Hand-over note: crop spraying drone

I spent Tuesday with a maker of field sprayers that sells through farm machinery dealers. Its contractors spray small, steep or wet plots that a tractor can't enter. It wants a six-rotor, battery-powered spraying drone, 2,000 a year.

What they need:
- Carry 16 litres (16 kg) and fly for nine minutes from a full tank on one pack.
- Weigh no more than 25 kg ready to fly without liquid, so that two people can lift it.
- Pack down by hand, without tools, into 1,250 x 1,100 x 650 mm in a pickup.
- Lift at least twice the loaded weight, for gusts.
- Spray 4 L/min over a swath of at least 4 m, from 2 m above the crop.
- Take standard flat-fan tips on an 11/16-16 thread.
- Fill from a can, through an opening of at least 90 mm.
- Stand on a 15 degree slope, full or empty, and survive a level landing at three times the loaded weight.
- Give the pilot a forward view, with light at dusk.

The pack is the one their dealers already stock: 44.4 V, 22 Ah, 6 kg, 173 x 237 x 116 mm, with an anti-spark plug with 10 mm contacts. It must change without tools.

Expect pesticide, fertiliser, dust, 0 to 40 °C and a hose-down every evening.

They want to build it for 2,400 euros without the pack.

They have an assembly hall, a machine shop, sheet-metal work and printers for prototypes. Around them are the usual suppliers: foundries and die casters, plastics and rubber moulders, composite shops, extruders, turned-part and spring makers, board assemblers, and agents for motors, pumps and fittings.

**Design reasoning**

**What the weight asks of six rotors**

I aim for 22 kg with the pack, so take-off is 38 kg, or 373 N. Each rotor carries 62 N in hover. Twice the weight would be 124 N a rotor; I design for 150 N.

Propeller size decides the flight time. The pack holds 44.4 V x 22 Ah = 977 Wh, of which I use 80%, or 782 Wh. A 762 mm propeller needs about 2.5 N m at 2,500 rpm in loaded hover. Six take 3.9 kW at the shafts and about 4.6 kW from the pack at 85% efficiency, which gives 10 minutes. Hover power rises as diameter falls: with 610 mm propellers it would be about 5.7 kW and 8 minutes, a miss. The rotors stand 824 mm from the centre and so 824 mm apart, which leaves 62 mm between tips.

The motor is a direct-drive outrunner of 100 rpm/V, rated 2.7 N m and 6 N m at peak. Hover takes 2.5 N m, and 148 N at 3,800 rpm takes 5.9 N m. A gearbox would add wear and mass for torque that an 81 mm stator already gives. Two sealed 6001 bearings carry a 12 mm shaft; 150 N of thrust is little for them. A circlip keeps the rotor on.

**Folding 2.4 m into a pickup**

Spread, the rotors sweep 2,410 mm. Arms that drop beside the legs would need the fewest new parts, but the arms lie 475 mm above the floor and the rotor is 441 mm beyond the fold. A 90 mm pod would end 11 mm below the ground. So the arms swing level, each through 112 degrees around the hub, into a clip on its neighbour. The pods then lie 516 mm from the centre. The folded machine is 2 x (516 + 45) = 1,122 mm across, about 1,000 mm the other way, and 587 mm high over the satellite antenna.

At full thrust the fold carries 150 N x 441 mm = 66 N m. An over-centre latch under the joint, 45 mm below the edge on which it closes, would take about 1.5 kN on one small hook. Instead, two nylon halves share an upright M5 bolt, and a fluted sleeve screws over both on a coarse 48 x 5 thread. A 5 degree taper wedges them together and holds itself by friction. Halves and sleeve are the same glass-filled nylon, so they swell alike.

**Arms and the price**

Each inner arm is an eight-sided aluminium extrusion, 40 x 44 x 1.4 mm, which can't turn in its socket. At its outer bolt in the hub it carries at most 150 N x 687 mm = 103 N m. Less the bolt's holes its section modulus is near 1,900 mm³, so that is 54 MPa.

The outer arm is a round 35 x 1 mm tube. Carbon with a 1.5 mm wall would save less than 20 g on a 110 g tube, so the price aim picks 6061-T6 aluminium. At its rivet holes, inside the hinge, it sees at most 58 N m and 75 MPa.

**One hub for six arms**

Two flat plates with tube clamps between them need little tooling, but two clamps an arm make twelve, with all their screws and labour. At 2,000 a year a single PA6-GF30 moulding, 328 mm across and 79 mm deep over its bosses, is cheaper to build with. Each tube lies on a floor inside a radius of 116 mm and under a roof outside it, so the two mould halves form the sockets past each other and lift bears directly on nylon. Four slides open the wall. Two M4 bolts hold each tube, through spacers and aluminium limiters, so they clamp only metal. The 4 mm floor of the wiring well ties the sockets together.

**Liquid and pack near the rotor centre**

With the pack behind the tank, the machine could balance only at one level of liquid: 6 kg set 270 mm back is 16 N m to trim as the tank empties. So the pack lies in a tray on top of the tank, 10 mm from the centre, under the hub. It slides out to the rear once two straps and the plug are undone. Two bent lips stop it at the front.

The tank is rotationally moulded HDPE, 3 mm thick. The process suits its deep recesses at this volume, without the cost of a blow mould. The filler stands in front of the hub with a 104 mm opening. Its mouth is 14 mm below the tank's top, so a float vent in one shoulder lets trapped air out; the other shoulder keeps a small pocket. Both necks are moulded separately, because their threads and sealing lips need an accuracy that rotational moulding lacks.

**Getting 4 L/min into a swath**

A boom under the tank would need its own folding. I hang nozzles under the two side pods and the two front pods instead; the outer pair is 1,648 mm apart. Four 110 degree tips give 1 L/min each at 3 bar. A bought 5 L/min diaphragm pump hangs under the rear of the tank, with a 5 bar bypass. Hose is 12 mm at the pump and 8 mm on the branches, with a flow meter on each side and slack at the folds.

**Pods that cool and drain**

The pod halves are die-cast A380. A plastic pod would insulate the controller; here it lies on the lower half, which has fins. Vanes under the rotor cap draw air through the windings. A gasket seals the halves, and drains empty both the motor's recess and the cup. The bearing seats are turned in one chucking. A cast peg in each saddle enters the tube and sets the rotor upright.

The blades are moulded nylon, held by spin and free to fold on steel bushes.

**Legs**

The legs, skids and braces are 20 x 1.2 mm aluminium tube in moulded clamps. The skids are 464 mm long and 536 mm apart. Three times the loaded weight puts 280 N on each leg. The legs lean 21 degrees, so at the upper bolt hole this acts on a 145 mm lever: 41 N m over 225 mm³ is 180 MPa, against about 240 MPa at yield, even if the tank ties nothing together.

**Current and wires**

Hover draws about 105 A and full thrust about 375 A, for seconds only. A six-layer heavy-copper board in the hub's well shares it out, with press-fit brass terminals for the pack's lugs. Each arm's leads run inside its tubes, with two loose turns for the fold. The plug, 10.3 mm thick, passes beside the 6 mm spacers, where 15.6 mm is free. The pack's and the pump's leads leave the well through grommets, and the well has drains.

**Building and servicing it**

Board and inserts go into the hub first, then the inner arms, the outer arms with sleeves and clips, and the pods with their propellers. The motor is plugged in while held above its lower half. The landing gear is screwed under the hub before its clamps are tightened, so that it sets itself. Then come the tank with its pump, the nozzles, the avionics and the canopy. Six screws open the canopy; an outer arm comes off with its pivot bolt once its sleeve is open and its leads and any hose are free.

**Check against the brief**

- 16 L: not shown yet. About 17 L of room by estimate is only 6% over; to be measured on the first tank, and the mould deepened if it falls short.
- Nine minutes: 10 by calculation, a thin margin on an assumed efficiency; to be tested.
- 25 kg: met by estimate, 22 kg; to be weighed.
- Folded size without tools: met, about 1,122 x 1,000 x 587 mm.
- Twice the weight: thrust met by calculation, 6 x 148 N / 373 N = 2.4, for seconds. That the nylon hub and hinges bear it is still to be proved.
- 4 L/min: open. Four 1 L/min tips need it at 3 bar, and the pump's 5 L/min is rated without a pressure; its flow at 3 bar is to be measured, and a larger pump bought if it is short.
- 4 m swath: to be tested, since downwash shapes it.
- Standard tips: met, 11/16-16.
- 90 mm filler: met, 104 mm.
- 15 degree slope: met. Empty is the worst case, with the centre of mass near 400 mm: 232/400 gives about 30 degrees.
- Hard landing: to be tested, sockets and hub included. A landing on one skid would overload the legs, with 360 MPa at three times the weight. The maker has yet to say whether it needs that; if so, the legs need a thicker wall.
- View and light: a camera and two lamps are fitted; the video link and range at dusk are to be tested. The radio is listed only as a receiver, so one that sends video must be chosen.
- Pack: met; it fits the tray and plug and changes without tools.
- Chemicals, heat and hose-down: to be tested.
- 2,400 euros: not costed; the parts list must be priced at 2,000 a year. Moulded hub and hinges, aluminium arms and bought motors, pump and fittings serve it.

Weak spots I accept: an open sleeve has no stop, so it is parked by hand. There is no stop button; disarming stops the motors and the plug isolates the machine.

Two more points stay open before release. Loaded hover uses 2.5 of the motor's 2.7 N m, a thin margin at 40 °C: the windings' heat over a full flight is to be measured, and a stronger motor fitted if they run too hot. I estimate about 33 MPa of tension at the hub's rib feet at full thrust, which needs a load test and a comparison with the fatigue strength of wet nylon at 40 °C.

One weak spot I can't accept: a pilot can miss a loose sleeve, and an arm that folds in flight brings down up to 38 kg. The machine can't be released until its motors refuse to arm unless all six sleeves are tight. That need is missed. What has to be worked out first is how to sense tightness. A new sleeve stops 2 mm short of the hinge's block, and wear lets it creep up to the block. On the 5 mm thread 2 mm is 0.4 of a turn, so a worn sleeve that is 0.4 of a turn loose stands where a new one is tight, and a plain position switch would pass it. The sensor also needs a seat in the hinge and a lead through the inner arm, past the loose turns of the others. In the air the flight controller may only warn, never stop a motor. The model has neither the sleeve sensors nor this lockout.

design.py (build123d, millimetres) builds the pieces and their assembly, and ends with product, the parts list, where each made piece names the folder of its shop programs. Its other words: bodies: what moves as one, the first standing still; joins: how the copies of a body hold; joints: a tree, each at 0 in the pose drawn; stops: copies that meet at the end of a range; followers: pushed along until they touch; cables: drawn only; order: each copy with the way it comes from, and how far; show: about six seconds of the product at work; limbs: a latch, tab or flap that bends as part of its piece; carries: the load of its use; yearly: how many are made in a year; spec: the ratings, loads, sizes and flows of such a product; drives: what moves each axis; tools: tool points with their payload; balances: it walks, flies, swims or balances. Part 1 of 4:

FILE: design.py
"""Hexacopter crop sprayer: 16 litre tank, six wrap-around folding arms, 30 inch rotors, four nozzles."""

import math
from functools import cache

from build123d import *


# Layout. The nose points to -y. Arm pieces have x along the arm; the arms fold toward their +y.
ARMS = [0, 60, 120, 180, 240, 300]
SPRAY_ARMS = [0, 3, 4, 5]  # the side and front arms carry the nozzles
ARM_Z = 475
FOLD_R = 383
ROTOR_R = 824
ROTOR_ANGLES = [92, 89, 85, 100, 93, 72]
DRAFT = 1
RIB_DRAFT = 0.6
DIE_DRAFT = 2
SHUT_OFF = 3  # lean of the faces on which a mould's halves meet
QUARTERS = [(1, 1), (-1, 1), (-1, -1), (1, -1)]
SIDES = (1, -1)

# Hub
HUB_FACE = 164  # centre to the face of each socket
HUB_SIDE_HALF = 33
HUB_CHEEK = (-38, 46)  # ends of a slanted socket face, across its arm
HUB_NOTCH = (134, 62)
HUB_TOP, HUB_SKIRT, HUB_BOTTOM = 27, -34, -45
HUB_WALL, HUB_WEB, HUB_RIB = 3.6, 2.6, 2.4
HUB_RINGS, RING_RIB = (96, 118), 1.6  # ring ribs
WELL_R, WELL_WALL, WELL_FLOOR = 68, 3, 4  # centre to the flats of the wiring well; its unbroken floor ties the six sockets together
NOTCH_Z = -16  # floor of the notches in the well's wall
RIB_FOOT_R, FLOOR_R = 3, 2  # where the ribs run into the well's wall, and that into the floor
POCKET_R, GROOVE_R = HUB_WALL / 4, 1  # roots of the ribs, and inside corners of the hollows behind the sockets
SOCKET_WALL, SOCKET_SIDE = 4, 24.2
SOCKET_STEP = 116  # a socket has a floor inside this radius and a roof outside it
SEAT_ENDS, SEAT_EASE = (92, 128), 0.5  # floor and roof fall away from these radii to the step, so that the largest tube goes in
ARM_BOLTS, BOLT_WASHER = (83, 137), 0.8
ARM_SPACER_D, SPACER_WALL = 6, 0.8  # keeps a bolt from crushing the tube
LIMITER_D, LIMITER_BORE, LIMITER_FLANGE = 8, 4.5, (15, 1.5)  # carries a bolt's 1.9 kN through the nylon
CANOPY_SCREWS = [(s * x, y) for s in SIDES for x, y in ((82, -122), (151, 18), (82, 122))]
CANOPY_SEAT, CANOPY_GRIP, SEALING_WASHER = 34, 3.2, 0.5
DECK_SCREWS, DECK_BOSS_D = [(sx * 69.3, sy * 40) for sx, sy in QUARTERS], 5.6
BOARD_SCREWS = [(sx * 43, sy * 25) for sx, sy in QUARTERS]
BOARD_Z, BOARD_T, BOARD_R = -37.5, 2.5, 58
XT90, XT90_PITCH, LEAD_HOLE = (21, 10.3), 10.9, 4.5
ARM_PLUG_R, BATTERY_PAD, PUMP_OUTLET, MODULE_OUTLET = 25, (38, 9.5), (-46, 0), (0, 46)  # on the board
TERMINAL_W, TERMINAL_H, TERMINAL_STUD, SPRING_WASHER = 13, 5, 10, 1.6  # press-fit terminals; lug, washer and nut are clamped on their brass
PIN_PITCH, PIN_W, PIN_L, PIN_HOLE = 2.54, 1.1, 3.5, 1.475  # their square pins and the board's plated holes
TERMINAL_PINS = [(i * PIN_PITCH, j * PIN_PITCH) for i in range(-2, 3) for j in range(-2, 3)]
LUG_W, LUG_T, LUG_PALM, LUG_L, LUG_BARREL = 12, 2, 9, 24, 7.5  # ring terminals 16 mm2, M6; their barrels hang in a notch of the board
LUG_TOP = BOARD_Z + BOARD_T + TERMINAL_H + LUG_T
PORT_D, PORT_Z, PORT_DIP = 13, -33, 6  # holes for the leads in the well's wall, above its floor; the drill passes under the skirt
GROMMET_L, GROMMET_GRIP, GROMMET_SLIT, GPS_HOLE = 5, 0.9, 1.2, 12
MAIN_LEAD = 8.5  # 6 AWG
PUMP_LEADS = [(-2.5, 4), (3, 2)]  # place across the grommet, diameter
METER_HOLES = [(s * 133, -38) for s in SIDES]  # the flow meters' leads drop through the web
DRAIN_R, DRAIN_D = 69, 5  # in each corner of the well's floor
INSERT_D = 5.6  # hole for the M4 inserts
DECK_T, DECK_R = 2.4, 76
DECK_SLOT = (44, 12, 47)  # length, width, distance from the centre
GASKET_T, GASKET_GAP, GASKET_W = 3, 2, 3.2  # closed-cell foam, squeezed by a third

# Canopy: a dome with two raised bands and a lip at the tail
CANOPY_Z = HUB_TOP + GASKET_GAP
CANOPY_WALL, CANOPY_LEAN = 2.4, 10
CANOPY_HOLE, CANOPY_RECESS = 4, 8.2  # screws and washers float in these by the scatter of two mouldings 300 across
GATE_TAB = (14, 2)  # width and reach of a tab at the tail's rim, which keeps the gate's scar off the gasket
DOME_R, DOME_TOP, BAND_STEP, BAND_LEAN = 420, 73, 4.5, 12
SIDE_BAND = [(86, -190), (101, -132), (117, -64), (141, 26), (80, 70), (66, 190)]
CENTRE_BAND = [(53, -190), (66, -98), (73, -22), (72, 57), (58, 190)]
CENTRE_SHIFT = 7  # the centre band's crown lies behind the dome's
TAIL_LIP = [(0, 110), (58, 141), (54, 190), (-54, 190), (-58, 141)]
LIP_STEP, BAND_CROWNS, LIP_CROWNS = 2, 30, 65  # band and lip have a crown to each side, and so a crease down the middle

# Nose block, antennas, lamps
NOSE_Z, NOSE_DEPTH, NOSE_WALL = 14, 30, 2
NOSE_PLATE = (82, 25)
CAMERA_W, LAMP_D, LAMP_X = 20, 16, 31
NOSE_SCREWS = [(s * 17.5, -17) for s in SIDES]
ANTENNA_Z, ANTENNA_L, ANTENNA_ALONG = 11, 96, 0.55
ANTENNA_STUD = 8.5  # through the wall into a nut
MAST_R, MAST_D, MAST_L = 222, 6, 72
MAST_FOOT_T, MAST_SOCKET, MAST_TIE = 3, 14, 11
GPS_D, GPS_H = 64, 15

# Arm tubes
INNER_W, INNER_H, INNER_CORNER, INNER_WALL = 40, 44, 10, 1.4
INNER_FROM, INNER_TO = 71, FOLD_R - 12.5
TUBE_PLAY, LAND_PLAY = 0.35, 0.25  # a side, in the hub and on the lands of the hinge's glued seat: the extrusion holds 0.3 across
COLLAR_D, COLLAR_L = 58, 12
OUTER_D, OUTER_WALL, OUTER_L = 35, 1, 380
OUTER_FROM = 13  # beyond the fold pivot

# Fold hinge, from the point of the arm's axis beside the pivot
PIVOT_Y = 32
FOLD_ANGLE = 112
HINGE_BACK, HINGE_FACE, BLOCK_END, TONGUE_END = -68, -8.5, 9, 49
HINGE_WALL, HINGE_POCKET_R = 3, 0.8
HINGE_RIVETS, HINGE_BEAD = (-58, -31), (3.5, 0.8)  # a pair of rivets on each flat of the socket; length and height of the bead round its mouth
RIVET_D, RIVET_HOLE, RIVET_HEAD, RIVET_SINK = 3.2, 3.3, 6.7, 1  # blind rivets; they leave the bores clear for the arm's plug
HINGE_HALF = INNER_H / 2 + LAND_PLAY + HINGE_WALL
EAR_IN, EAR_OUT, EAR_BACK, EAR_END = 22.5, 28, -22, 41
BLOCK_SIDE = -22.5
BARREL_D, SCARF = 44, 1
CONE_FROM, CONE_TO, CONE_ANGLE = 35, TONGUE_END, 5  # the sleeve wedges both halves together on this taper, and locks itself on it
SHOULDER_X, NECK_D, NECK_END, NECK_LEAD = 66, 40, 84, 4
KNUCKLE_D, KNUCKLE_HALF, EAR_WEB = 13, 22.6, -11.7
EAR_BUSH, PIVOT_HOLE = (9, 5), 5.1  # diameter and length of the bronze bush in each ear
TUBE_RIVET_X, TUBE_RIVET_Z = 57.5, 20.2  # two countersunk heads, below the sleeve's way
RIDGE_H, RIDGE_TIP, FLANK = 2, 1.2, 30  # threads of the sleeve and the tank's caps; the inner ones are cut after moulding
RELIEF_RAMP = RIDGE_H + 0.5  # height of the slope between an inner thread and its relief
LOCK_D, LOCK_PITCH, LOCK_FROM, LOCK_PLAY = BARREL_D + 2 * RIDGE_H, 5, 13, 0.2  # three turns round both halves
SLEEVE_FROM, SLEEVE_L, SLEEVE_D, SLEEVE_GRIP, SLEEVE_FLUTES, SLEEVE_TRAVEL = BLOCK_END + 2, 69, 56, 41, 30, 50  # 2 mm are left to take up wear
CLIP_PIVOT = (-3, -34)
CLIP_T, CLIP_LUG, CLIP_HALF, CLIP_WALL = 12, 9, 22, 2.4
CLIP_STOWED, CLIP_MOUTH, CLIP_FLARE = 186, 53, 33  # each jaw springs 3.5 mm over the tube, and they let go at about 30 N

# Motor pod, from the point where the rotor's axis crosses the arm's
POD_D, POD_WALL, POD_TOP, POD_BOTTOM, POD_GAP = 90, 2.6, 14, -21, 0.6
FIN_H, FIN_T, FIN_PITCH = 4, 1.8, 5  # under the controller
POD_DECK, POD_FLOOR, POD_GASKET_T = 11, 2.2, 1.5
POD_THREAD, NOZZLE_THREAD_L = 8, 7  # tapped depths
SADDLE_FROM, SADDLE_D = -104, 40
TUBE_END = FOLD_R + OUTER_FROM + OUTER_L - ROTOR_R
CLAMP_SCREWS = [(x, s * 24) for x in (-94, -62) for s in SIDES]
CLAMP_TOP, CLAMP_BOTTOM = 7, -9
HEEL_Y, HEEL_GAP = 27, 0.25  # the lugs land on these heels at 1.5 N m, so that the saddles aren't bent
POD_PEG_X, POD_PEG, POD_PEG_HOLE = -78, (5, 1.8), 5.1  # a peg cast in each saddle sets the rotor upright and keeps the pod on its tube
POD_SCREWS = [(38.5 * math.cos(math.radians(a)), 38.5 * math.sin(math.radians(a))) for a in (0, 125, 235)]
PHASE_R, PHASE_ANGLES, PHASE_HOLE, PHASE_PANEL = 35, (50, 70, 90), 6, 1.5
ARM_LEAD, PHASE_BORE = 4.5, 4  # 12 AWG; the bore of the grommets that grip it
POD_DRAINS = (145, 215)  # let water out from under the motor
CUP_DRAINS, CUP_DRAIN_D = [(0, s * 37) for s in SIDES], 3  # in the floor, to each side of the controller
NOZZLE_SCREWS = [(0, s * 23) for s in SIDES]
POD_LAMP_X = -35
BEARING_BORE, BEARING_D, BEARING_W = 12, 28, 8  # 6001
# The lower bearing is pressed into the pod and the upper one on to the shaft; their other rings slide, so nothing is pressed through the balls
BEARING_SEATS, JOURNALS = (BEARING_D - 0.01, BEARING_D + 0.01), (BEARING_BORE - 0.01, BEARING_BORE + 0.01)
BEARING_Z = (5, 24)
TOWER_D, TOWER_BORE, SEAT_LEAD = 35, 24.5, 0.5
STATOR_D, STATOR_H, STATOR_BORE, STATOR_Z, STATOR_SLOTS = 81, 20, 54, 16.5, 36
CARRIER_TOP = 31
BELL_D, YOKE_BORE, YOKE_Z, YOKE_H, POLES = 89, 86, 16, 23.5, 40
BELL_TOP, CAP_T = 45.5, 2.5
FAN_VANES, FAN_FROM, FAN_FOOT = 12, 25, 8  # vanes under the cap draw air through the windings and throw it out over the magnets
SHAFT_SEAT, SHAFT_HEAD, SHAFT_HEAD_H, SHAFT_END = 14, 18, 2, 2
WAVE_RING, WAVE_T, WAVE_H = (22.5, 27.5), 0.3, 1.2  # 2.2 high when free: 50 N of preload under the upper outer ring
SHAFT_SHOULDER = BEARING_Z[1] + BEARING_W
CAP_HUB_Z, CAP_BOSS = SHAFT_SHOULDER + 0.8, 9
CAST_STOCK = 0.4  # on the faces that are machined flat
CIRCLIP_GROOVE, CIRCLIP_T = 11.5, 1  # DIN 471, 12 x 1
ESC = (56, 36, 13)
PHASE_PLUG, PHASE_PIN, PHASE_SEAL = (5.5, 12), (4, 8), 2  # sleeve and pin of a bullet plug, and how far the sleeve enters its socket
PHASE_SOCKETS, PHASE_FACE, PHASE_Z = (-24, -17.5, -11), 4, 3.2  # they lie in a block on the controller's top and open toward -y

# Propeller
PROP_SCREWS = [(sx * 11, sy * 14) for sx, sy in QUARTERS]
BLADE_PIVOT, BLADE_TIP = 38, 381
PROP_BASE, PROP_BAR_W, POST_HALF = 5.5, 20, (24, 8)
ROOT_D, ROOT_T, ROOT_L = 24, 6, 16
BUSH_D, BUSH_FLANGE, WASHER_T, CLAMP_BAR_T = 10, 1.5, 0.5, 3
BUSH_HEAD, BUSH_SPIGOT = 13, 7  # hub and bar each hold one end of a bush, and its screw is tightened on metal
DISC_D, DISC_T, DISC_H = 20, 0.5, 0.8  # 1.15 high when free: 220 N, for 0.3 N m of friction at the blade
BLADE_Z = PROP_BASE + WASHER_T + ROOT_T / 2
DISC_Z = PROP_BASE + 2 * WASHER_T + ROOT_T
BAR_Z = DISC_Z + DISC_H
BLADE_ROWS = [  # radius, leading edge, trailing edge, height of the chord on the blade's axis, pitch angle, thickness, arch of the underside
    (50, 10.5, -10.5, -2.7, 0, 5.4, 0), (60, 12.5, -15, -2.3, 7, 5.4, 0.2), (74, 15.5, -25, -0.8, 13, 5, 1),
    (92, 19, -35, 2, 17, 4.6, 2), (115, 21, -37, 2.5, 18.5, 4.4, 2.6), (150, 21.5, -34, 2, 17, 4.2, 2.6),
    (200, 20.5, -29, 1, 14, 3.8, 2.3), (250, 18, -24, 0, 12, 3.3, 1.9), (300, 14.5, -19.5, -0.5, 10, 2.8, 1.5),
    (340, 11.5, -15.5, -1, 9, 2.3, 1.1), (368, 8.5, -12, -1, 8.5, 2, 0.7), (BLADE_TIP, 2, -6, -1, 8.5, 1.6, 0.2)]
BLADE_EDGE = 0.9
AEROFOIL = [(0, 0), (0.08, 0.55), (0.3, 1), (0.65, 0.68), (1, 0)]  # share of the chord, share of the hump

# Landing gear
LEG_D, LEG_WALL, LEG_LEAN, LEG_Y = 20, 1.2, 21, 62
SKID_X, SKID_L = 268, 464
FOAM_D, FOAM_BORE, FOAM_L = 38, 19.4, 148
SKID_Z = FOAM_D / 2
FITTING_D, FITTING_BORE, FITTING_LEAD = 27, LEG_D + 0.1, LEG_D + 1.3  # the clamps slide along their tubes until they are tightened
TEE_HALF, TEE_SEAT, TEE_REACH, TEE_SLIT, TEE_SLIT_END, TEE_LUG = 17, 13, 40, 2, 8, 5.5
HOSE_TIE_Z = 296
TEE_SCREWS = [(s * 16, 19) for s in SIDES]
BRACE_Z = 180
LEG_FLANGE, LEG_SOCKET_L, LEG_BOLT, LEG_GAP = (44, 52, 4), 50, 36, 7
LEG_FLANGE_X = -3.5
LEG_SCREWS = [(LEG_FLANGE_X + sx * 11, sy * 19) for sx, sy in QUARTERS]

# Tank, from the middle of its belt
TANK_Z, TANK_WALL, TANK_ROUND = 225, 3, 12
TANK_SIDES = [  # corner where the side begins; height and lean of its upper facet; height and lean of its lower facet
    ((-64, -308), 34, 25, 10, 54), ((64, -308), 30, 35, 2, 50), ((114, -252), 18, 38, -12, 45),
    ((171, -135), 15, 27, -17, 42), ((171, 115), 15, 27, -17, 38), ((115, 182), 15, 18, -17, 30)]
SHOULDER_Z, TRAY_Z, NOSE_DECK_Z, PUMP_SEAT_Z, SUMP_Z = 95, 75, 47, -67, -109
TRAY_HALF = 96
LEDGE_TOP, LEDGE_BOTTOM, LEDGE_X, TANK_BOLT_X = 13, -15, 139, 155
TANK_SPACER_D, TANK_SPACER_WALL, TANK_HOLE = 10, 2, 13  # the spacer takes the bolt's 2 N m; the hole leaves room for the tank's shrinkage
DIMPLE_X, DIMPLE_Z, DIMPLE_R, DIMPLE_DEPTH = 120, 86, 10, 0.8  # in the front of each shoulder
FILLER_Y, FILLER_D, FILLER_TOP, FILLER_OPENING, FILLER_PITCH = -222, 120, 81, 104, 6
OUTLET_Y, OUTLET_D, OUTLET_END, OUTLET_OPENING, OUTLET_PITCH = -80, 40, -127, 24, 5
FILLER_THREAD_Z, FILLER_TURNS, FILLER_PLAY = 62, 2.5, 0.3  # where a neck's thread starts, its turns, its play a side
OUTLET_THREAD_Z, OUTLET_TURNS, OUTLET_PLAY = -113, 2.25, 0.2
NECK_WALL, NECK_FLANGE = 2.6, 2.2  # the necks are mouldings of their own, spin-welded into the tank
SEAL_T, SEAL_GAP = 3, 2.4  # the outlet's rubber seal
FOAM_SEAL_T, FOAM_SEAL_GAP = 4, 2.7  # the filler's seal is closed-cell foam, which a hand can squeeze
VENT, VENT_HOLE = (113, 50), 12  # lets out the air that lies above the filler's mouth
FILLER_CAP_D, FILLER_CAP_H, CAP_WALL = 133, 28, 2.6
CAP_FIN_R, CAP_FIN_H = (40, 60), 6  # four fins rise toward the filler cap's rim
TETHER_D, BREATHER_NECK = 2, (14, 2.4)  # the cap's cord; diameter and height of the neck on which its eye turns
OUTLET_CAP_H = SUMP_Z - OUTLET_END + SEAL_GAP - NECK_FLANGE  # its rim lands on the neck's flange once the seal is squeezed
TAB_T, BRACKET_L, BRACKET_BOLT = 5, 26, 17  # a bolt through the leg places each bracket and carries its load
BATTERY, BATTERY_Y = (173, 237, 116), 10
PLATE, PLATE_WINGS, PLATE_T = (176, 262), (184, 152), 2
PLATE_HOLES = [(x, -87) for x in (-68, -57, 0, 57, 68)]
PLATE_PLAY = 0.01  # the plates' screws lie in slots that take this scatter of the tank
LIP_X, LIP_W, LIP_RELIEF, BEND_R, BEND_K = 39, 24, 2, 2, 0.38  # two lips stop the battery
PLATE_SCREWS = [(-78, -124), (0, -124), (78, -124), (-78, 124), (78, 124)]
STRAP_Y, STRAP_W, STRAP_T = (-92, 92), 25, 1.5  # the buckles lie clear of the legs
PAD, PAD_T, PAD_X = (10, 224), 2.5, 76  # rubber strips keep the battery from sliding and chafing
PUMP_Y, PUMP_AXIS, PUMP_PORT_Y = 105, -31, -33
PUMP_PLATE, PUMP_PLATE_T, PUMP_FOOT = (92, 96), 2, 8.5
PUMP_PLATE_SCREWS = [(sx * 39, sy * 30) for sx, sy in QUARTERS]
PUMP_SCREWS = [(sx * 32, sy * 19) for sx, sy in QUARTERS]

# Plumbing and nozzle bars
MAIN_HOSE, BRANCH_HOSE = (12, 8), (8, 5)  # outside, bore
PUSH_IN = {12: (21, 30, 20), 8: (15, 22, 15)}  # hose: body diameter, centre to the collar's end, depth of the hose
BARB = 1.07  # stretches a hose's bore by this
G14, G18, NOZZLE_THREAD = 13.16, 9.73, 17.46  # ISO 228 G1/4 and G1/8; 11/16-16 of spray tips
MOUNT_L, MOUNT_PORT, MOUNT_PORT_X, MOUNT_SEAT = 76, 48, 17, 58
MOUNT_FLANGE = 5
LANCE_D, LANCE_WALL, LANCE_L = 12, 1, 92
NOZZLE_BODY_L, NOZZLE_SOCKET, NOZZLE_CAP_H = 44, 12, 16


def lean(depth, angle):
    return abs(depth) * math.tan(math.radians(angle))


def swung(x, y, angle):
    c, s = math.cos(math.radians(angle)), math.sin(math.radians(angle))
    return x * c - y * s, x * s + y * c


def both_sides(half):
    return [*half, *((-x, y) for x, y in reversed(half))]


def leg_x(z):
    """How far from the centre the legs' axes lie at a height."""
    return SKID_X - lean(z - SKID_Z, LEG_LEAN)


def along_leg(z):
    return (z - SKID_Z) / math.cos(math.radians(LEG_LEAN))


HUB_QUARTER = [(HUB_FACE, HUB_SIDE_HALF), HUB_NOTCH, *(swung(HUB_FACE, y, 60) for y in HUB_CHEEK)]
HUB_CORNERS = both_sides([*((x, -y) for x, y in reversed(HUB_QUARTER)), *HUB_QUARTER])
HUB_END = HUB_QUARTER[-1][1]
NEXT_CLIP = swung(FOLD_R + CLIP_PIVOT[0], CLIP_PIVOT[1], ARMS[1])
CLIP_REACH = round(PIVOT_Y + swung(NEXT_CLIP[0] - FOLD_R, NEXT_CLIP[1] - PIVOT_Y, -FOLD_ANGLE)[1], 1)  # to the axis of the folded neighbour's tube
LEG_TOP = ARM_Z + HUB_BOTTOM
LEG_INSERTS = [(sx * (leg_x(LEG_TOP) + x), sy * LEG_Y + y) for sx, sy in QUARTERS for x, y in LEG_SCREWS]
LEG_L = round(along_leg(LEG_TOP) - LEG_GAP - TEE_SEAT)
BRACE_L = 2 * (LEG_Y - TEE_SEAT)
PHASE_HOLES = [swung(PHASE_R, 0, a) for a in PHASE_ANGLES]
PHASE_AXIS = POD_BOTTOM + POD_FLOOR + ESC[2] + PHASE_Z
TANK_BOLTS = [(sx * TANK_BOLT_X, sy * LEG_Y) for sx, sy in QUARTERS]
TRAY_INSERTS = [(x, y + BATTERY_Y) for x, y in PLATE_SCREWS]
PUMP_INSERTS = [(x, y + PUMP_Y) for x, y in PUMP_PLATE_SCREWS]
ADD, CUT, KEEP = Mode.ADD, Mode.SUBTRACT, Mode.INTERSECT


# Sketches and features that many pieces share

def outline(points, radius=0, inset=0):
    with BuildSketch() as sketch:
        area = sum(a[0] * b[1] - a[1] * b[0] for a, b in zip(points, [*points[1:], points[0]]))
        Polygon(*(points if area > 0 else points[::-1]), align=None)
        if inset:
            offset(amount=-inset, kind=Kind.INTERSECTION)
        if radius:
            fillet(sketch.vertices(), radius)
    return sketch.sketch


def rectangle(x0, x1, y0, y1, radius=0):
    return outline([(x0, y0), (x1, y0), (x1, y1), (x0, y1)], radius)


def panel(w, h, radius=0):
    return rectangle(-w / 2, w / 2, -h / 2, h / 2, radius)


def hexagon(flats, radius=0):
    """Its flats face the arms."""
    return outline([swung(flats, lean(flats, 30), a) for a in ARMS], radius)


def octagon(grow=0, draft=0):
    """Corners of the inner tube's section, grown all round; with draft its sides lean in from the middle."""
    w, h, c = INNER_W / 2 + grow, INNER_H / 2 + grow, INNER_CORNER + 2 * lean(1, 16.3) * grow
    side = [(w - lean(h - c, draft), c - h), *([(w, 0)] if draft else []), (w - lean(h - c, draft), h - c)]
    return both_sides([(w - c, -h), *side, (w - c, h)])


def prism(sketch, z0, z1, draft=0, mode=ADD, plane=Plane.XY):
    """A sketch extruded from z0 to z1, narrowing by the draft."""
    solids = extrude(sketch.faces(), abs(z1 - z0), dir=(0, 0, 1), taper=draft, mode=Mode.PRIVATE).solids()
    add([plane.offset(z0).location * (s if (s.center().Z > 0) == (z1 > z0) else s.mirror(Plane.XY)) for s in solids], mode=mode)


def parted(sketch, half, draft=DRAFT, mode=ADD, plane=Plane.XY):
    """A sketch extruded both ways from the parting line."""
    for side in SIDES:
        prism(sketch, 0, side * half, draft, mode, plane)


def pegs(places, z0, z1, d, draft=0, mode=ADD, plane=Plane.XY):
    """Bosses or holes of diameter d at z0, narrowing toward z1 by the draft."""
    way, foot = plane.z_dir * (z1 - z0), (Align.CENTER, Align.CENTER, Align.MIN)
    with Locations(*(Plane(plane.from_local_coords((x, y, z0)), plane.x_dir, way) for x, y in places)):
        if draft:
            Cone(d / 2, d / 2 - lean(z1 - z0, draft), abs(z1 - z0), align=foot, mode=mode)
        else:
            Cylinder(d / 2, abs(z1 - z0), align=foot, mode=mode)


def peg(z0, z1, d, draft=0, mode=ADD, plane=Plane.XY):
    pegs([(0, 0)], z0, z1, d, draft, mode, plane)


def spun(profile, mode=ADD, plane=Plane.XY):
    """A profile of (diameter, height) revolved about the plane's normal."""
    section = Plane(plane.origin, plane.x_dir, -plane.y_dir).location * outline([(d / 2, z) for d, z in profile])
    revolve(section.faces(), Axis(plane.origin, plane.z_dir), mode=mode)


def drilled(places, z0, z1, d, plane=Plane.XY):
    """Blind holes that end in the drill's point."""
    tip = z1 + math.copysign(lean(d / 2, 31), z1 - z0)
    for x, y in places:
        spun([(0, z0), (d, z0), (d, z1), (0, tip)], CUT, Plane(plane.from_local_coords((x, y, 0)), plane.x_dir, plane.z_dir))


def tapped(places, z0, z1, d, pitch, plane=Plane.XY):
    """Blind threads to z1, their core holes three pitches deeper."""
    drilled(places, z0, z1 + math.copysign(3 * pitch, z1 - z0), d - pitch, plane)
    pegs(places, z0, z1, d, mode=CUT, plane=plane)


def creases(part, hollow=True, turn=50):
    """The edges at which two faces meet in a hollow corner (or a proud one) and turn by more than that angle."""
    normals = {}
    for face in part.faces():
        for edge in face.edges():
            normals.setdefault(edge, []).append(face.normal_at(edge @ 0.5))
    return ShapeList(edge for edge, (a, *b) in normals.items()
                     if b and a.get_angle(b[0]) > turn and part.is_inside(edge @ 0.5 + (a - b[0]) * 0.05) == hollow)


def pockets(sketch, mouth, floor, draft, radius):
    """The rooms of a sketch's pockets, their corners rounded; drafted from the mouth to the floor."""
    with BuildPart() as rooms:
        prism(sketch, mouth, floor, draft)
    return [room.fillet(radius, creases(room, False, 10).filter_by(lambda edge: abs(edge.center().Z - mouth) > 0.1)) for room in rooms.solids()]


def ridge(root, crest, pitch, turns):
    """A right-hand thread between two diameters, rising along z from the x axis."""
    sunk, shoulder = root / 2 - 0.5, crest / 2 - 0.1
    foot = RIDGE_TIP / 2 + lean(sunk - shoulder, FLANK)
    tooth = outline([(sunk, -foot), (shoulder, -RIDGE_TIP / 2), (crest / 2, 0), (shoulder, RIDGE_TIP / 2), (sunk, foot)])
    with BuildPart() as thread:
        sweep((Plane.XZ * tooth).faces(), Helix(pitch, turns * pitch, root / 2, mode=Mode.PRIVATE), is_frenet=True)
    return thread.part


def nut_grooves(crest, play, pitch, mouth, end, start):
    """The turns of an inner thread, from its mouth to the middle of its relief. It bears on the flank of a ridge with
    that crest, which crosses the x axis at the height start."""
    deep, shallow, inward = crest / 2 + play, crest / 2 - RIDGE_H, math.copysign(1, end - mouth)
    wide, lag = RIDGE_TIP / 2 + lean(deep - shallow, FLANK), inward * (lean(play + 0.1, FLANK) - 0.02)
    groove = outline([(shallow, -wide), (deep, -RIDGE_TIP / 2), (deep, RIDGE_TIP / 2), (shallow, wide)])
    with BuildPart() as turn:
        sweep((Plane.XZ * groove).faces(), Helix(pitch, pitch, shallow, mode=Mode.PRIVATE), is_frenet=True)
    return [Pos(0, 0, end - pitch / 2 - inward * (k + 0.5) * pitch) * Rot(0, 0, 360 * (end - start - lag) / pitch) * turn.part
            for k in range(math.ceil((abs(end - mouth) + wide) / pitch))]


def cap_bore(crest, play, mouth):
    """Corners of a cap's bore before its thread is cut: lead-in, drafted wall, and the floor on z = 0."""
    bore = crest + 2 * play - 2 * RIDGE_H
    return [(crest + 2 * play + 0.4, mouth), (bore + 2 * lean(mouth, 0.55), mouth - math.copysign(1.2, mouth)), (bore, 0), (0, 0)]


def cut_thread(crest, play, pitch, mouth, relief, start):
    """The relief's wall toward the mouth slopes like a flank, so that the last turn leaves no feather edge."""
    near, far = sorted(relief, key=lambda z: abs(z - mouth))
    d, ramp = crest + 2 * play + 0.2, near + math.copysign(lean(RELIEF_RAMP, FLANK), mouth - near)
    spun([(0, far), (d, far), (d, near), (d - 2 * RELIEF_RAMP, ramp), (0, ramp)], CUT)
    add(nut_grooves(crest, play, pitch, mouth, sum(relief) / 2, start), mode=CUT)


def wall_plane(a, b, along, z):
    """On the hub's upper wall between two corners (anticlockwise); its normal points outward."""
    run = Vector(*b) - Vector(*a)
    out = run.cross(Vector(0, 0, 1)).normalized()
    return Plane(Vector(*a) + run * along - out * lean(z, DRAFT) + Vector(0, 0, z), run, out + Vector(0, 0, lean(1, DRAFT)))


NOSE_PLANE = wall_plane(HUB_CORNERS[-1], HUB_CORNERS[0], 0.5, NOSE_Z)
TAIL_PLANE = wall_plane(HUB_CORNERS[7], HUB_CORNERS[8], 0.5, NOSE_Z)
ANTENNA_PLANES = [wall_plane(HUB_CORNERS[1], HUB_CORNERS[2], 1 - ANTENNA_ALONG, ANTENNA_Z),
                  wall_plane(HUB_CORNERS[-3], HUB_CORNERS[-2], ANTENNA_ALONG, ANTENNA_Z)]
TAIL_LAMP_X, NOSE_LEAD_X, GPS_LEAD_ALONG = 18, 9, 0.5  # beside the hub's middle rib
GPS_LEAD_PLANE = wall_plane(HUB_CORNERS[-4], HUB_CORNERS[-3], GPS_LEAD_ALONG, ANTENNA_Z)
LEAD_PORTS = [Plane(Rot(0, 0, a) * Pos(WELL_R + 1, s * BATTERY_PAD[1], PORT_Z) * Rot(0, PORT_DIP, 0) * Plane.YZ.location)
              for a, s in ((0, 1), (0, -1), (180, -1))]  # the battery's two and the pump's; their normals point outward
ARM_PLANES = [Plane((0, 0, 0), (*swung(0, 1, a), 0), (*swung(1, 0, a), 0)) for a in ARMS]
ACROSS = Plane((0, 0, 0), (0, 0, 1), (0, 1, 0))  # sketch (z, x), extruded along y


# Hub and canopy

@cache
def tube_seat(depth):
    """The room for an inner tube, along z from its shoulder: drafted for the glue, with four straight lands that centre it."""
    with BuildPart() as seat:
        prism(outline(octagon(LAND_PLAY + 0.05 + lean(depth + 1, 0.55)), HINGE_POCKET_R), depth + 1, 0, 0.55)
        for s in SIDES:
            prism(rectangle(-3, 3, s * (INNER_H / 2 + LAND_PLAY), s * INNER_H), 0, depth + 1, mode=CUT)
            prism(rectangle(s * (INNER_W / 2 + LAND_PLAY), s * INNER_W, -3, 3), 0, depth + 1, mode=CUT)
    return seat.part


def hub_pockets(foot_radius=0, bosses=()):
    with BuildSketch() as plan:
        add(outline(HUB_CORNERS, inset=HUB_WALL))
        for ring in HUB_RINGS[::-1]:
            with BuildSketch(mode=CUT):
                add(hexagon(ring + RING_RIB / 2))
                add(hexagon(ring - RING_RIB / 2), mode=CUT)
        add(hexagon(WELL_R + WELL_WALL), mode=CUT)
        for angle in ARMS[:3]:
            Rectangle(400, HUB_RIB, rotation=angle + 30, mode=CUT)
            Rectangle(400, 2 * SOCKET_SIDE, rotation=angle, mode=CUT)
        if bosses:
            with Locations(*bosses):
                Circle(DECK_BOSS_D / 2, mode=CUT)
        if foot_radius:
            fillet([v for v in plan.vertices() if math.hypot(v.X, v.Y) < HUB_RINGS[0] - 5], foot_radius)
    return plan.sketch


def socket_band(side):
    """The inner (side 1) or outer part of an arm's socket, to either side of the slanted face where the mould shuts."""
    return outline([(SOCKET_STEP + lean(60, SHUT_OFF), 60), (SOCKET_STEP - lean(60, SHUT_OFF), -60), (SOCKET_STEP - side * 90, -60), (SOCKET_STEP - side * 90, 60)])


@cache
def socket_room(side, seat):
    """The trough in which the tube lies on its floor (side 1) or under its roof; without seat, the hollow behind that wall."""
    def vee(drop, radius=0):
        (x, z), *_ = octagon()
        return outline(both_sides([(x + TUBE_PLAY, side * (z - drop)), (x + TUBE_PLAY + 80, side * (z - drop + 80))]), radius)

    start, end, reach = INNER_FROM, HUB_FACE - HUB_WALL, 50
    half = INNER_W / 2 + TUBE_PLAY + lean(reach + INNER_H / 2 - INNER_CORNER, RIB_DRAFT)
    with BuildPart() as room:
        if seat:
            prism(rectangle(start - lean(reach + INNER_H / 2, RIB_DRAFT), end + 0.4, -half, half), side * reach, -side * 30, RIB_DRAFT)
            with BuildPart(mode=KEEP):
                prism(vee(0), 0, HUB_FACE, plane=Plane.YZ)
                seat_end = SEAT_ENDS[side < 0]
                run = 2 * (SOCKET_STEP - seat_end)
                extrude((Plane.YZ.offset(seat_end) * vee(0)).faces(), math.hypot(run, 2 * SEAT_EASE), dir=(run, 0, -side * 2 * SEAT_EASE))
            if side > 0:  # the leads leave the well through a notch as wide as the trough; the wall under it stops the tube
                prism(rectangle(WELL_R - 4, start + 1.5, -half, half), reach, NOTCH_Z, RIB_DRAFT)
        else:
            prism(rectangle(start - 0.3, end, 0.5 - half, half - 0.5, RIB_FOOT_R * (side > 0)), -side * reach, -side * INNER_CORNER, RIB_DRAFT)
            prism(vee(SOCKET_WALL, SOCKET_WALL), 0, HUB_FACE, mode=CUT, plane=Plane.YZ)
            fillet([edge for edge in creases(room.part, False) if abs(edge.center().Z) < reach - 1], GROOVE_R)
        prism(socket_band(side), -30, 30, mode=KEEP, plane=Plane.XZ)
    return room.part


def wall_opening(angle, length=8):
    """The tube's way through the hub's wall, which a slide forms along x or y. The tube lies against the roof, so its play is below it."""
    skew = round(angle / 90) * 90 - angle
    wider = lean(HUB_WALL / 2 + 0.3, abs(skew))
    section = outline([(x + math.copysign(wider, x), z + 0.1 - TUBE_PLAY) for x, z in octagon(TUBE_PLAY)])
    way, behind = Vector(1, math.copysign(lean(1, abs(skew)), skew), 0), HUB_WALL / 2 + 0.5
    face = Pos(Vector(HUB_FACE - HUB_WALL / 2, 0, 0) - way * behind) * (Plane.YZ * section).face()
    return Solid.extrude(face, way * length).rotate(Axis.Z, angle)


def well_room():
    with BuildPart() as well:
        prism(hexagon(WELL_R, 6), HUB_TOP, HUB_BOTTOM + WELL_FLOOR, RIB_DRAFT)
        fillet(well.edges().group_by(Axis.Z)[0], FLOOR_R)
    return well.part


@cache
def make_hub(moulded=False):
    with BuildPart() as hub:
        prism(outline(HUB_CORNERS), 0, HUB_TOP, DRAFT)
        prism(outline(HUB_CORNERS), 0, HUB_SKIRT, DRAFT)
        prism(outline(HUB_CORNERS, inset=7), HUB_SKIRT, HUB_BOTTOM, 40)
        add([*pockets(hub_pockets(bosses=DECK_SCREWS), HUB_TOP, HUB_WEB / 2, RIB_DRAFT, POCKET_R),
             *pockets(hub_pockets(RIB_FOOT_R), HUB_BOTTOM, -HUB_WEB / 2, RIB_DRAFT, POCKET_R)], mode=CUT)
        add([Rot(0, 0, angle) * socket_room(side, False) for angle in ARMS for side in SIDES], mode=CUT)
        pegs(CANOPY_SCREWS, 14, CANOPY_SEAT, 8.6, RIB_DRAFT)
        pegs(LEG_INSERTS, 0, HUB_BOTTOM, INSERT_D + 6, RIB_DRAFT)
        pegs(METER_HOLES, 0, HUB_WALL - HUB_WEB / 2, GPS_HOLE + 5, 10)  # as thick as the wall, for the same grommet
        (x, y), out = LEG_INSERTS[0], wall_plane(*HUB_QUARTER[1:3], 0, 0).z_dir
        with BuildPart():
            for sx, sy in QUARTERS:  # the outermost bosses are tied to the wall
                tie = Pos(sx * x, sy * y) * Rot(0, 0, math.degrees(math.atan2(sy * out.Y, sx * out.X)))
                prism(tie * rectangle(0, 8, -4, 4), 0, HUB_SKIRT, RIB_DRAFT)
            for x, _ in NOSE_SCREWS:  # pads behind the nose block's screws
                for z in (HUB_TOP - 18, -10):
                    prism(rectangle(x - 2.3, x + 2.3, 2 - HUB_END, 11 - HUB_END), 0, z, DRAFT)
        add(well_room(), mode=CUT)
        pegs(BOARD_SCREWS, HUB_BOTTOM + 1, BOARD_Z, 7, DRAFT)
        add([Rot(0, 0, angle) * socket_room(side, True) for angle in ARMS for side in SIDES], mode=CUT)
        add([wall_opening(angle) for angle in ARMS], mode=CUT)
        with BuildPart(mode=CUT):  # holes
            for x, y in CANOPY_SCREWS:
                pegs([(x, y)], CANOPY_SEAT, CANOPY_SEAT - (7.5 if abs(y) > HUB_SIDE_HALF else 15.5), 4)
            pegs(LEG_INSERTS, HUB_BOTTOM, HUB_BOTTOM + 12, INSERT_D)
            pegs(LEG_INSERTS, HUB_TOP, HUB_BOTTOM + 15, INSERT_D + 2, RIB_DRAFT)
            pegs([swung(DRAIN_R, 0, a + 30) for a in ARMS], HUB_BOTTOM + WELL_FLOOR + 1, HUB_BOTTOM, DRAIN_D)
            pegs(DECK_SCREWS, HUB_TOP, HUB_TOP - 12, 2.4)
            pegs(BOARD_SCREWS, BOARD_Z, HUB_BOTTOM, 2.4)
            pegs([swung(r, 0, a) for r in ARM_BOLTS for a in ARMS], -30, 30, LIMITER_D)
            pegs(METER_HOLES, -5, 5, GPS_HOLE)
            if not moulded:
                pegs([(NOSE_LEAD_X, 0)], 1, -6, 6, plane=NOSE_PLANE)
                pegs([(TAIL_LAMP_X, 0)], 1, -6, 6, plane=TAIL_PLANE)
                peg(1, -6, GPS_HOLE, plane=GPS_LEAD_PLANE)
                for plane in ANTENNA_PLANES:
                    peg(1, -6, 6.2, plane=plane)
                for plane in LEAD_PORTS:
                    peg(6, -4, PORT_D, plane=plane)
        if not moulded:
            drilled(NOSE_SCREWS, 1, -8, 2.4, NOSE_PLANE)
    return hub.part


@cache
def canopy_body(inset):
    """The canopy's outside; with an inset, the room under it."""
    low, slant = CANOPY_Z - bool(inset), inset / math.cos(math.radians(BAND_LEAN))
    with BuildPart() as body:
        for band, step, crown in ((None, 0, 0), (both_sides(SIDE_BAND), BAND_STEP, 0), (both_sides(CENTRE_BAND), 2 * BAND_STEP, BAND_CROWNS),
                                  (TAIL_LIP, 2 * BAND_STEP + LIP_STEP, LIP_CROWNS)):
            with BuildPart():
                with Locations((crown, CENTRE_SHIFT * bool(crown), DOME_TOP - DOME_R)):
                    Sphere(math.hypot(DOME_R + step, crown) - inset, rotation=(90, 90, 0))
                prism(outline(band, inset=slant) if band else panel(400, 400), low - 1, 95, BAND_LEAN if band else 0, KEEP)
                if crown:
                    split(bisect_by=Plane.YZ)
                    mirror(about=Plane.YZ)
        skirt = inset / math.cos(math.radians(CANOPY_LEAN)) - lean(CANOPY_Z - low, CANOPY_LEAN)
        prism(outline(HUB_CORNERS, inset=skirt + 0.3), low, 95, CANOPY_LEAN, KEEP)
    return body.part


@cache
def make_canopy():
    with BuildPart() as canopy:
        add(canopy_body(0))
        fillet(creases(canopy.part), CANOPY_WALL / 2)
        prism(rectangle(-GATE_TAB[0] / 2, GATE_TAB[0] / 2, HUB_END - CANOPY_WALL, HUB_END + GATE_TAB[1], 1), CANOPY_Z, CANOPY_Z + CANOPY_WALL, CANOPY_LEAN)
        with BuildPart(mode=CUT) as room:
            add(canopy_body(CANOPY_WALL))
            fillet([edge for edge in creases(room.part, False, 1) if edge.bounding_box().min.Z > CANOPY_Z], CANOPY_WALL / 2)
        with BuildPart():  # screw bosses
            pegs(CANOPY_SCREWS, 60, CANOPY_SEAT, 13.6, 2)
            add(canopy_body(CANOPY_WALL / 2), mode=KEEP)
        fillet([edge for edge in creases(canopy.part) if edge.center().Z > CANOPY_SEAT], CANOPY_WALL / 4)
        pegs(CANOPY_SCREWS, CANOPY_SEAT + CANOPY_GRIP, 60, CANOPY_RECESS, -DRAFT, CUT)
        pegs(CANOPY_SCREWS, CANOPY_SEAT, 45, CANOPY_HOLE, mode=CUT)
    return canopy.part


def make_canopy_gasket():
    with BuildPart() as gasket:
        prism(outline(HUB_CORNERS, inset=0.4), 0, GASKET_T)
        prism(outline(HUB_CORNERS, inset=0.4 + GASKET_W), 0, GASKET_T, mode=CUT)
    return gasket.part


def make_lead_grommet(leads):
    """Is squeezed into a hole of the well, along z, once the leads are laid: each goes through a slit into a hole that grips it."""
    with BuildPart() as grommet:
        peg(0, GROMMET_L, PORT_D + 1)
        for x, d in leads:
            pegs([(x, 0)], 0, GROMMET_L, GROMMET_GRIP * d, mode=CUT)
            prism(rectangle(x - GROMMET_SLIT / 2, x + GROMMET_SLIT / 2, 0, PORT_D), 0, GROMMET_L, mode=CUT)
    return grommet.part


def make_battery_grommet():
    return make_lead_grommet([(0, MAIN_LEAD)])


def make_pump_grommet():
    return make_lead_grommet(PUMP_LEADS)


def make_deck():
    length, width, out = DECK_SLOT
    with BuildPart() as deck:
        prism(hexagon(DECK_R, 8), 0, DECK_T + 4, 2)
        prism(hexagon(DECK_R - 2, 6), DECK_T + 4, DECK_T, 2, CUT)
        for y in (-out + 14, out - 14):
            prism(rectangle(-DECK_R + 1, DECK_R - 1, y - 0.8, y + 0.8), DECK_T, DECK_T + 3, 2)
        for s in SIDES:  # the signal leads come up through these
            prism(rectangle(-length / 2, length / 2, s * out - width / 2, s * out + width / 2, 4), DECK_T, 0, 2, CUT)
        pegs(DECK_SCREWS, 0, DECK_T, 3.2, mode=CUT)
    return deck.part


def board_corners(inset=0):
    x, y, flats = BATTERY_PAD[0] + LUG_PALM - inset, BATTERY_PAD[1] + LUG_W / 2 + 2 + inset, BOARD_R - inset
    return [*(swung(flats, lean(flats, 30), a) for a in ARMS), (flats, -y), (x, -y), (x, y), (flats, y)]


def make_power_board():
    with BuildPart() as board:
        prism(outline(board_corners()), 0, BOARD_T)
        pegs(BOARD_SCREWS, 0, BOARD_T, 3.2, mode=CUT)
        for s in SIDES:
            pegs([(BATTERY_PAD[0] + x, s * BATTERY_PAD[1] + y) for x, y in TERMINAL_PINS], 0, BOARD_T, PIN_HOLE, mode=CUT)
            pegs([swung(ARM_PLUG_R, s * XT90_PITCH / 2, a) for a in ARMS], 0, BOARD_T, LEAD_HOLE, mode=CUT)
    return board.part

def make_nose_housing():
    """Its back lies on z = 0; camera and lamps go in from behind."""
    w, h = NOSE_PLATE
    with BuildPart() as housing:
        prism(panel(2 * w, 2 * h), 0, 3)
        prism(panel(CAMERA_W + 8, h - 0.6, 3), 3, NOSE_DEPTH, DRAFT)
        pegs([(s * LAMP_X, 0) for s in SIDES], 3, NOSE_DEPTH - 2, LAMP_D + 5.6, DRAFT)
        prism(panel(2 * LAMP_X, 11), 3, NOSE_DEPTH - 8, 2)
        fillet(creases(housing.part), NOSE_WALL / 2)
        prism(outline(both_sides([(26, -22), (w / 2 + 2, -h / 2 + 2), (w / 2 + 2, h / 2)]), 3), 0, NOSE_DEPTH, DRAFT, KEEP)  # trims the plate
        prism(panel(2 * LAMP_X, 7), 0, NOSE_DEPTH - 8 - NOSE_WALL, 2, CUT)
        prism(panel(CAMERA_W + 4, CAMERA_W + 0.9, 1.5), 0, NOSE_DEPTH - NOSE_WALL, DRAFT, CUT)
        pegs([(s * LAMP_X, 0) for s in SIDES], 0, NOSE_DEPTH - 2 - NOSE_WALL, LAMP_D + 1, DRAFT, CUT)
        pegs([(-LAMP_X, 0), (0, 0), (LAMP_X, 0)], 20, NOSE_DEPTH, 13.2, mode=CUT)
        pegs(NOSE_SCREWS, 0, 3, 3.2, mode=CUT)
    return housing.part


def make_mast_foot():
    with BuildPart() as foot:
        prism(rectangle(-MAST_TIE - 6, 9, -9, 9, 3), 0, MAST_FOOT_T, 2)
        peg(MAST_FOOT_T, MAST_FOOT_T + MAST_SOCKET, MAST_D + 5, DRAFT)
        peg(MAST_FOOT_T + MAST_SOCKET, MAST_FOOT_T, MAST_D + 0.35, RIB_DRAFT, CUT)
    return foot.part


def make_tube(d, wall, length):
    with BuildPart() as tube:
        peg(0, length, d)
        peg(0, length, d - 2 * wall, mode=CUT)
    return tube.part


def make_mast():
    return make_tube(MAST_D, 1, MAST_L)


# Arms

INNER_HOLES = [hole for s in SIDES for hole in (  # place along the tube, the wall that it pierces, diameter
    *((r - INNER_FROM, (0, 0, s), ARM_SPACER_D if s == open_side else LIMITER_BORE) for r, open_side in zip(ARM_BOLTS, SIDES)),
    *((FOLD_R + x - INNER_FROM, flat, RIVET_HOLE) for x in HINGE_RIVETS for flat in ((0, 0, s), (0, s, 0))))]
RIVET_SEATS = [Plane((x, s * y, s * z), (1, 0, 0), (0, s * y, s * z))  # on the hinge's socket; their normals point outward
               for y, z in ((0, HINGE_HALF), (HINGE_HALF - (INNER_H - INNER_W) / 2, 0)) for s in SIDES for x in HINGE_RIVETS]


def make_inner_tube():
    with BuildPart() as tube:
        prism(outline(octagon()), 0, INNER_TO - INNER_FROM, plane=Plane.YZ)
        prism(outline(octagon(-INNER_WALL)), 0, INNER_TO - INNER_FROM, mode=CUT, plane=Plane.YZ)
        for x, side, d in INNER_HOLES:
            peg(0, INNER_H, d, mode=CUT, plane=Plane((x, 0, 0), z_dir=side))
    return tube.part


def make_arm_spacer():
    return make_tube(ARM_SPACER_D, SPACER_WALL, INNER_H - INNER_WALL)


LIMITER_PROFILE = [(LIMITER_FLANGE[0], -LIMITER_FLANGE[1]), (LIMITER_FLANGE[0], 0), (LIMITER_D + 0.09, 0), (LIMITER_D + 0.09, SOCKET_WALL - 0.6),
                   (LIMITER_D - 0.4, SOCKET_WALL)]


def make_arm_limiter():
    """Pressed through a socket's floor or roof up to its flange, on z = 0; its end meets the tube, so that the bolt clamps only metal."""
    with BuildPart() as limiter:
        spun([(LIMITER_BORE, -LIMITER_FLANGE[1]), *LIMITER_PROFILE, (LIMITER_BORE, SOCKET_WALL)])
    return limiter.part


def make_root_collar():
    with BuildPart() as collar:
        spun([(0, 0), (COLLAR_D, 0), (COLLAR_D - 0.6, COLLAR_L - 2), (COLLAR_D - 4, COLLAR_L), (0, COLLAR_L)])
        pegs([swung(COLLAR_D / 2 + 0.3, 0, 10 * k + 5) for k in range(36)], COLLAR_L, 2, 3, mode=CUT)
        prism(outline(octagon(-0.4)), 0, COLLAR_L, mode=CUT)  # stretched by 2% on its tube
    return collar.part


def scarf(side, x0, x1):
    """All that lies to one side of the slanted face on which the hinge halves meet, between x0 and x1."""
    middle = (HINGE_FACE + TONGUE_END) / 2
    y0, y1 = ((middle - x) * lean(1, SCARF) for x in (x0, x1))
    return outline([(x0, y0), (x1, y1), (x1, side * 60), (x0, side * 60)])


def lock_ridges(side):
    """The sleeve's thread about x, where it crosses the hinge half that lies to one side."""
    start, arc = LOCK_FROM + LOCK_PITCH / 2 * (side > 0), ridge(BARREL_D, LOCK_D, LOCK_PITCH, 0.75)
    return [Plane.YZ.offset(start + k * LOCK_PITCH).location * Rot(0, 0, 135 + 90 * side) * arc for k in range(3)]


def cone_d(x):
    return BARREL_D - 2 * lean(x - CONE_FROM, CONE_ANGLE)


@cache
def make_inner_hinge(moulded=False):
    bore, shoulder = OUTER_D + 0.6, INNER_TO - FOLD_R
    with BuildPart() as hinge:
        parted(rectangle(shoulder, BLOCK_END, BLOCK_SIDE, 4, 2), EAR_OUT)
        parted(rectangle(EAR_BACK, BLOCK_END, 1, EAR_END, 7), EAR_OUT)
        gap = panel(120, 2 * EAR_IN + 0.8)
        prism(gap & rectangle(0, 60, -40, 40), BLOCK_END + 1, EAR_WEB, 0.6, CUT, Plane.YZ)
        prism(gap & rectangle(-60, EAR_WEB - 3.2, -40, 40), -EAR_END - 1, -1, 0.6, CUT, Plane.XZ)
        prism(outline(octagon(LAND_PLAY + HINGE_WALL, 2), 7), HINGE_BACK, HINGE_FACE, plane=Plane.YZ)
        fillet([edge for edge in creases(hinge.part) if edge.center().X < EAR_WEB + 0.1], HINGE_WALL / 2)  # roots of the ears and of the socket
        prism(outline(octagon(LAND_PLAY + HINGE_WALL + HINGE_BEAD[1], 2), 7), HINGE_BACK, HINGE_BACK + HINGE_BEAD[0], plane=Plane.YZ)
        with BuildPart() as tongue:  # with its thread; its face runs on to the ears, so that the slide passes the thread
            parted(rectangle(shoulder, BLOCK_END, BLOCK_SIDE, PIVOT_Y, 2), EAR_OUT)
            spun([(0, 0), (BARREL_D, 0), (BARREL_D, CONE_FROM), (cone_d(TONGUE_END), TONGUE_END), (0, TONGUE_END)], plane=Plane.YZ.rotated((45, 0, 0)))
            fillet(creases(tongue.part), HINGE_WALL / 2)
            add(lock_ridges(-1))
            prism(scarf(1, shoulder - 1, TONGUE_END + 1), -30, 30, mode=CUT)
        parted(rectangle(CLIP_PIVOT[0] - 1.9, CLIP_PIVOT[0] + 1.9, CLIP_PIVOT[1], BLOCK_SIDE + 1), CLIP_LUG - 3)
        for s in SIDES:
            pegs([CLIP_PIVOT], 0, s * CLIP_LUG, CLIP_T, DRAFT)
            pegs([(sum(HINGE_RIVETS) / 2, 0)], s * (HINGE_HALF - 1), s * (HINGE_HALF + 1.2), 13, 8)
        with BuildPart(mode=CUT) as rooms:
            for y0, y1 in ((BLOCK_SIDE + 2.4, -13), (-10.5, -3.5)):  # two pockets in the block reach down to the tongue's barrel
                prism(rectangle(shoulder + 3.5, BLOCK_END - 3.5, y0, y1), EAR_OUT, 0, 2)
            peg(shoulder, BLOCK_END, BARREL_D - 2 * HINGE_POCKET_R, mode=CUT, plane=Plane.YZ)
            fillet([edge for edge in creases(rooms.part, False) if edge.center().Z < EAR_OUT - 0.1], HINGE_POCKET_R)
            for a, near, b, far in ((160, 18, 186, 19), (194, 19.5, 216, 23.5), (223, 25.5, 244, 33), (251, 32, 276, 29)):  # a fan of pockets in each ear
                fan = [swung(r, 0, angle) for r, angle in ((11, a + 2), (near, a), (far, b), (11, b - 2))]
                add(pockets(Pos(0, PIVOT_Y) * outline(fan), EAR_OUT, EAR_OUT - 2.6, 0, HINGE_POCKET_R))
            mirror(about=Plane.XY)
        add(Plane((shoulder, 0, 0), (0, -1, 0), (-1, 0, 0)).location * tube_seat(shoulder - HINGE_BACK), mode=CUT)
        peg(TONGUE_END, shoulder, bore + 2 * lean(TONGUE_END - OUTER_FROM, 0.55), 0.55, CUT, Plane.YZ)
        pegs([(0, PIVOT_Y)], -30, 30, EAR_BUSH[0] - 0.5 * moulded, mode=CUT)
        pegs([CLIP_PIVOT], -30, 30, 4.2, mode=CUT)
        if not moulded:
            for seat in RIVET_SEATS:
                peg(1, -2 * HINGE_WALL, RIVET_HOLE, mode=CUT, plane=seat)
    return hinge.part


def knuckle_plan():
    with BuildSketch() as plan:
        add(rectangle(-KNUCKLE_D / 2, KNUCKLE_D / 2, 8, PIVOT_Y))
        with Locations((0, PIVOT_Y)):
            Circle(KNUCKLE_D / 2)
    return plan.sketch


@cache
def round_seat():
    """The room for an outer tube: drafted for the glue, with four straight lands."""
    seat = OUTER_D + 0.1
    with BuildPart() as room:
        peg(NECK_END, OUTER_FROM, seat + 0.1 + 2 * lean(NECK_END - OUTER_FROM, 0.55), 0.55, plane=Plane.YZ)
        for angle in (45, 135, 225, 315):
            prism(Rot(0, 0, angle) * rectangle(seat / 2, seat, -1.5, 1.5), OUTER_FROM, NECK_END, mode=CUT, plane=Plane.YZ)
    return room.part


SWING_RELIEF = [(HINGE_FACE - 0.4, -1), (2, -1), (2, 0), (HINGE_FACE - 0.4, 5)]  # lets the outer half swing clear of the tongue


@cache
def make_outer_hinge(moulded=False):
    start = HINGE_FACE + 0.6
    with BuildPart() as hinge:
        parted(knuckle_plan(), KNUCKLE_HALF, RIB_DRAFT)
        for s in SIDES:
            prism(rectangle(-3.2, 3.2, 11, PIVOT_Y - 6, 1), s * KNUCKLE_HALF, s * 1.5, 2, CUT)
        spun([(0, start), (BARREL_D, start), (BARREL_D, CONE_FROM), (cone_d(CONE_TO), CONE_TO), (cone_d(CONE_TO), SHOULDER_X - 3), (NECK_D, SHOULDER_X),
              (NECK_D, NECK_END - NECK_LEAD), (NECK_D - 2.2, NECK_END), (0, NECK_END)], plane=Plane.YZ)
        add(lock_ridges(1))
        prism(scarf(-1, start - 1, TONGUE_END + 0.1), -30, 30, mode=CUT)
        prism(outline(SWING_RELIEF), -30, 30, mode=CUT)
        add(round_seat(), mode=CUT)
        peg(start, OUTER_FROM - 3, OUTER_D + 1.4, DRAFT, CUT, Plane.YZ)
        peg(OUTER_FROM - 3, OUTER_FROM, OUTER_D - 2 * OUTER_WALL, 2, CUT, Plane.YZ)
        for s in SIDES:  # countersinks
            spun([(0, 2), (RIVET_HEAD + 0.3, 2), (RIVET_HEAD, 0), (RIVET_D, -RIVET_SINK), (0, -RIVET_SINK)], CUT,
                 Plane((TUBE_RIVET_X, 0, s * TUBE_RIVET_Z), (1, 0, 0), (0, 0, s)))
        if not moulded:
            pegs([(0, PIVOT_Y)], -30, 30, PIVOT_HOLE, mode=CUT)
            pegs([(TUBE_RIVET_X, 0)], -30, 30, RIVET_HOLE, mode=CUT)
        else:
            for s in SIDES:
                pegs([(0, PIVOT_Y)], s * KNUCKLE_HALF, 0, 4.8, RIB_DRAFT, CUT)
    return hinge.part


SLEEVE_RELIEF = (CONE_FROM - SLEEVE_FROM - 4, CONE_FROM - SLEEVE_FROM)
SLEEVE_THREAD = (LOCK_D, LOCK_PLAY, LOCK_PITCH, 0, SLEEVE_RELIEF, LOCK_FROM - LOCK_PITCH / 8 - SLEEVE_FROM)
SLEEVE_BORE = [  # from its mouth: lead-in, crests of the thread, taper, and the lip that runs on the neck
    (LOCK_D + 1, 0), (BARREL_D + 2 * LOCK_PLAY, 2), (BARREL_D + 2 * LOCK_PLAY, SLEEVE_RELIEF[0] + 1), (BARREL_D, SLEEVE_RELIEF[1]),
    (cone_d(CONE_TO - 2), CONE_TO - 2 - SLEEVE_FROM), (cone_d(CONE_TO - 2), SHOULDER_X - SLEEVE_FROM), (NECK_D + 0.4, SHOULDER_X + 3 - SLEEVE_FROM),
    (NECK_D + 0.4, SLEEVE_L)]


@cache
def make_lock_sleeve(moulded=False):
    """Along z from its threaded end."""
    blank = [(LOCK_D, 0), (BARREL_D + 0.2, 2), (BARREL_D - 0.3, SLEEVE_RELIEF[1]), (cone_d(CONE_TO) + 0.2, CONE_TO - 3 - SLEEVE_FROM),
             (cone_d(CONE_TO) - 0.2, SHOULDER_X - SLEEVE_FROM), (NECK_D + 0.1, SHOULDER_X + 2 - SLEEVE_FROM), (NECK_D - 0.2, SLEEVE_L)]
    with BuildPart() as sleeve:
        spun([(0, 0), (SLEEVE_D, 0), (SLEEVE_D - 1.4, SLEEVE_GRIP), (SLEEVE_D - 7.4, SLEEVE_GRIP + 6), (0, SLEEVE_GRIP + 6)])
        for k in range(SLEEVE_FLUTES):
            prism(Rot(0, 0, 360 / SLEEVE_FLUTES * k + 3) * rectangle(BARREL_D / 2, SLEEVE_D, -1.8, 1.8), SLEEVE_GRIP + 7, 3, RIB_DRAFT, CUT)
        spun([(0, 1), (SLEEVE_D - 3.2, 1), (SLEEVE_D - 3.7, SLEEVE_RELIEF[1]), (SLEEVE_D - 6.6, SLEEVE_GRIP - 6), (SLEEVE_D - 7.4, SLEEVE_L - 3),
              (SLEEVE_D - 10, SLEEVE_L), (0, SLEEVE_L)])
        spun([(0, 0), *(blank if moulded else SLEEVE_BORE), (0, SLEEVE_L)], CUT)
        if not moulded:
            cut_thread(*SLEEVE_THREAD)
    return sleeve.part
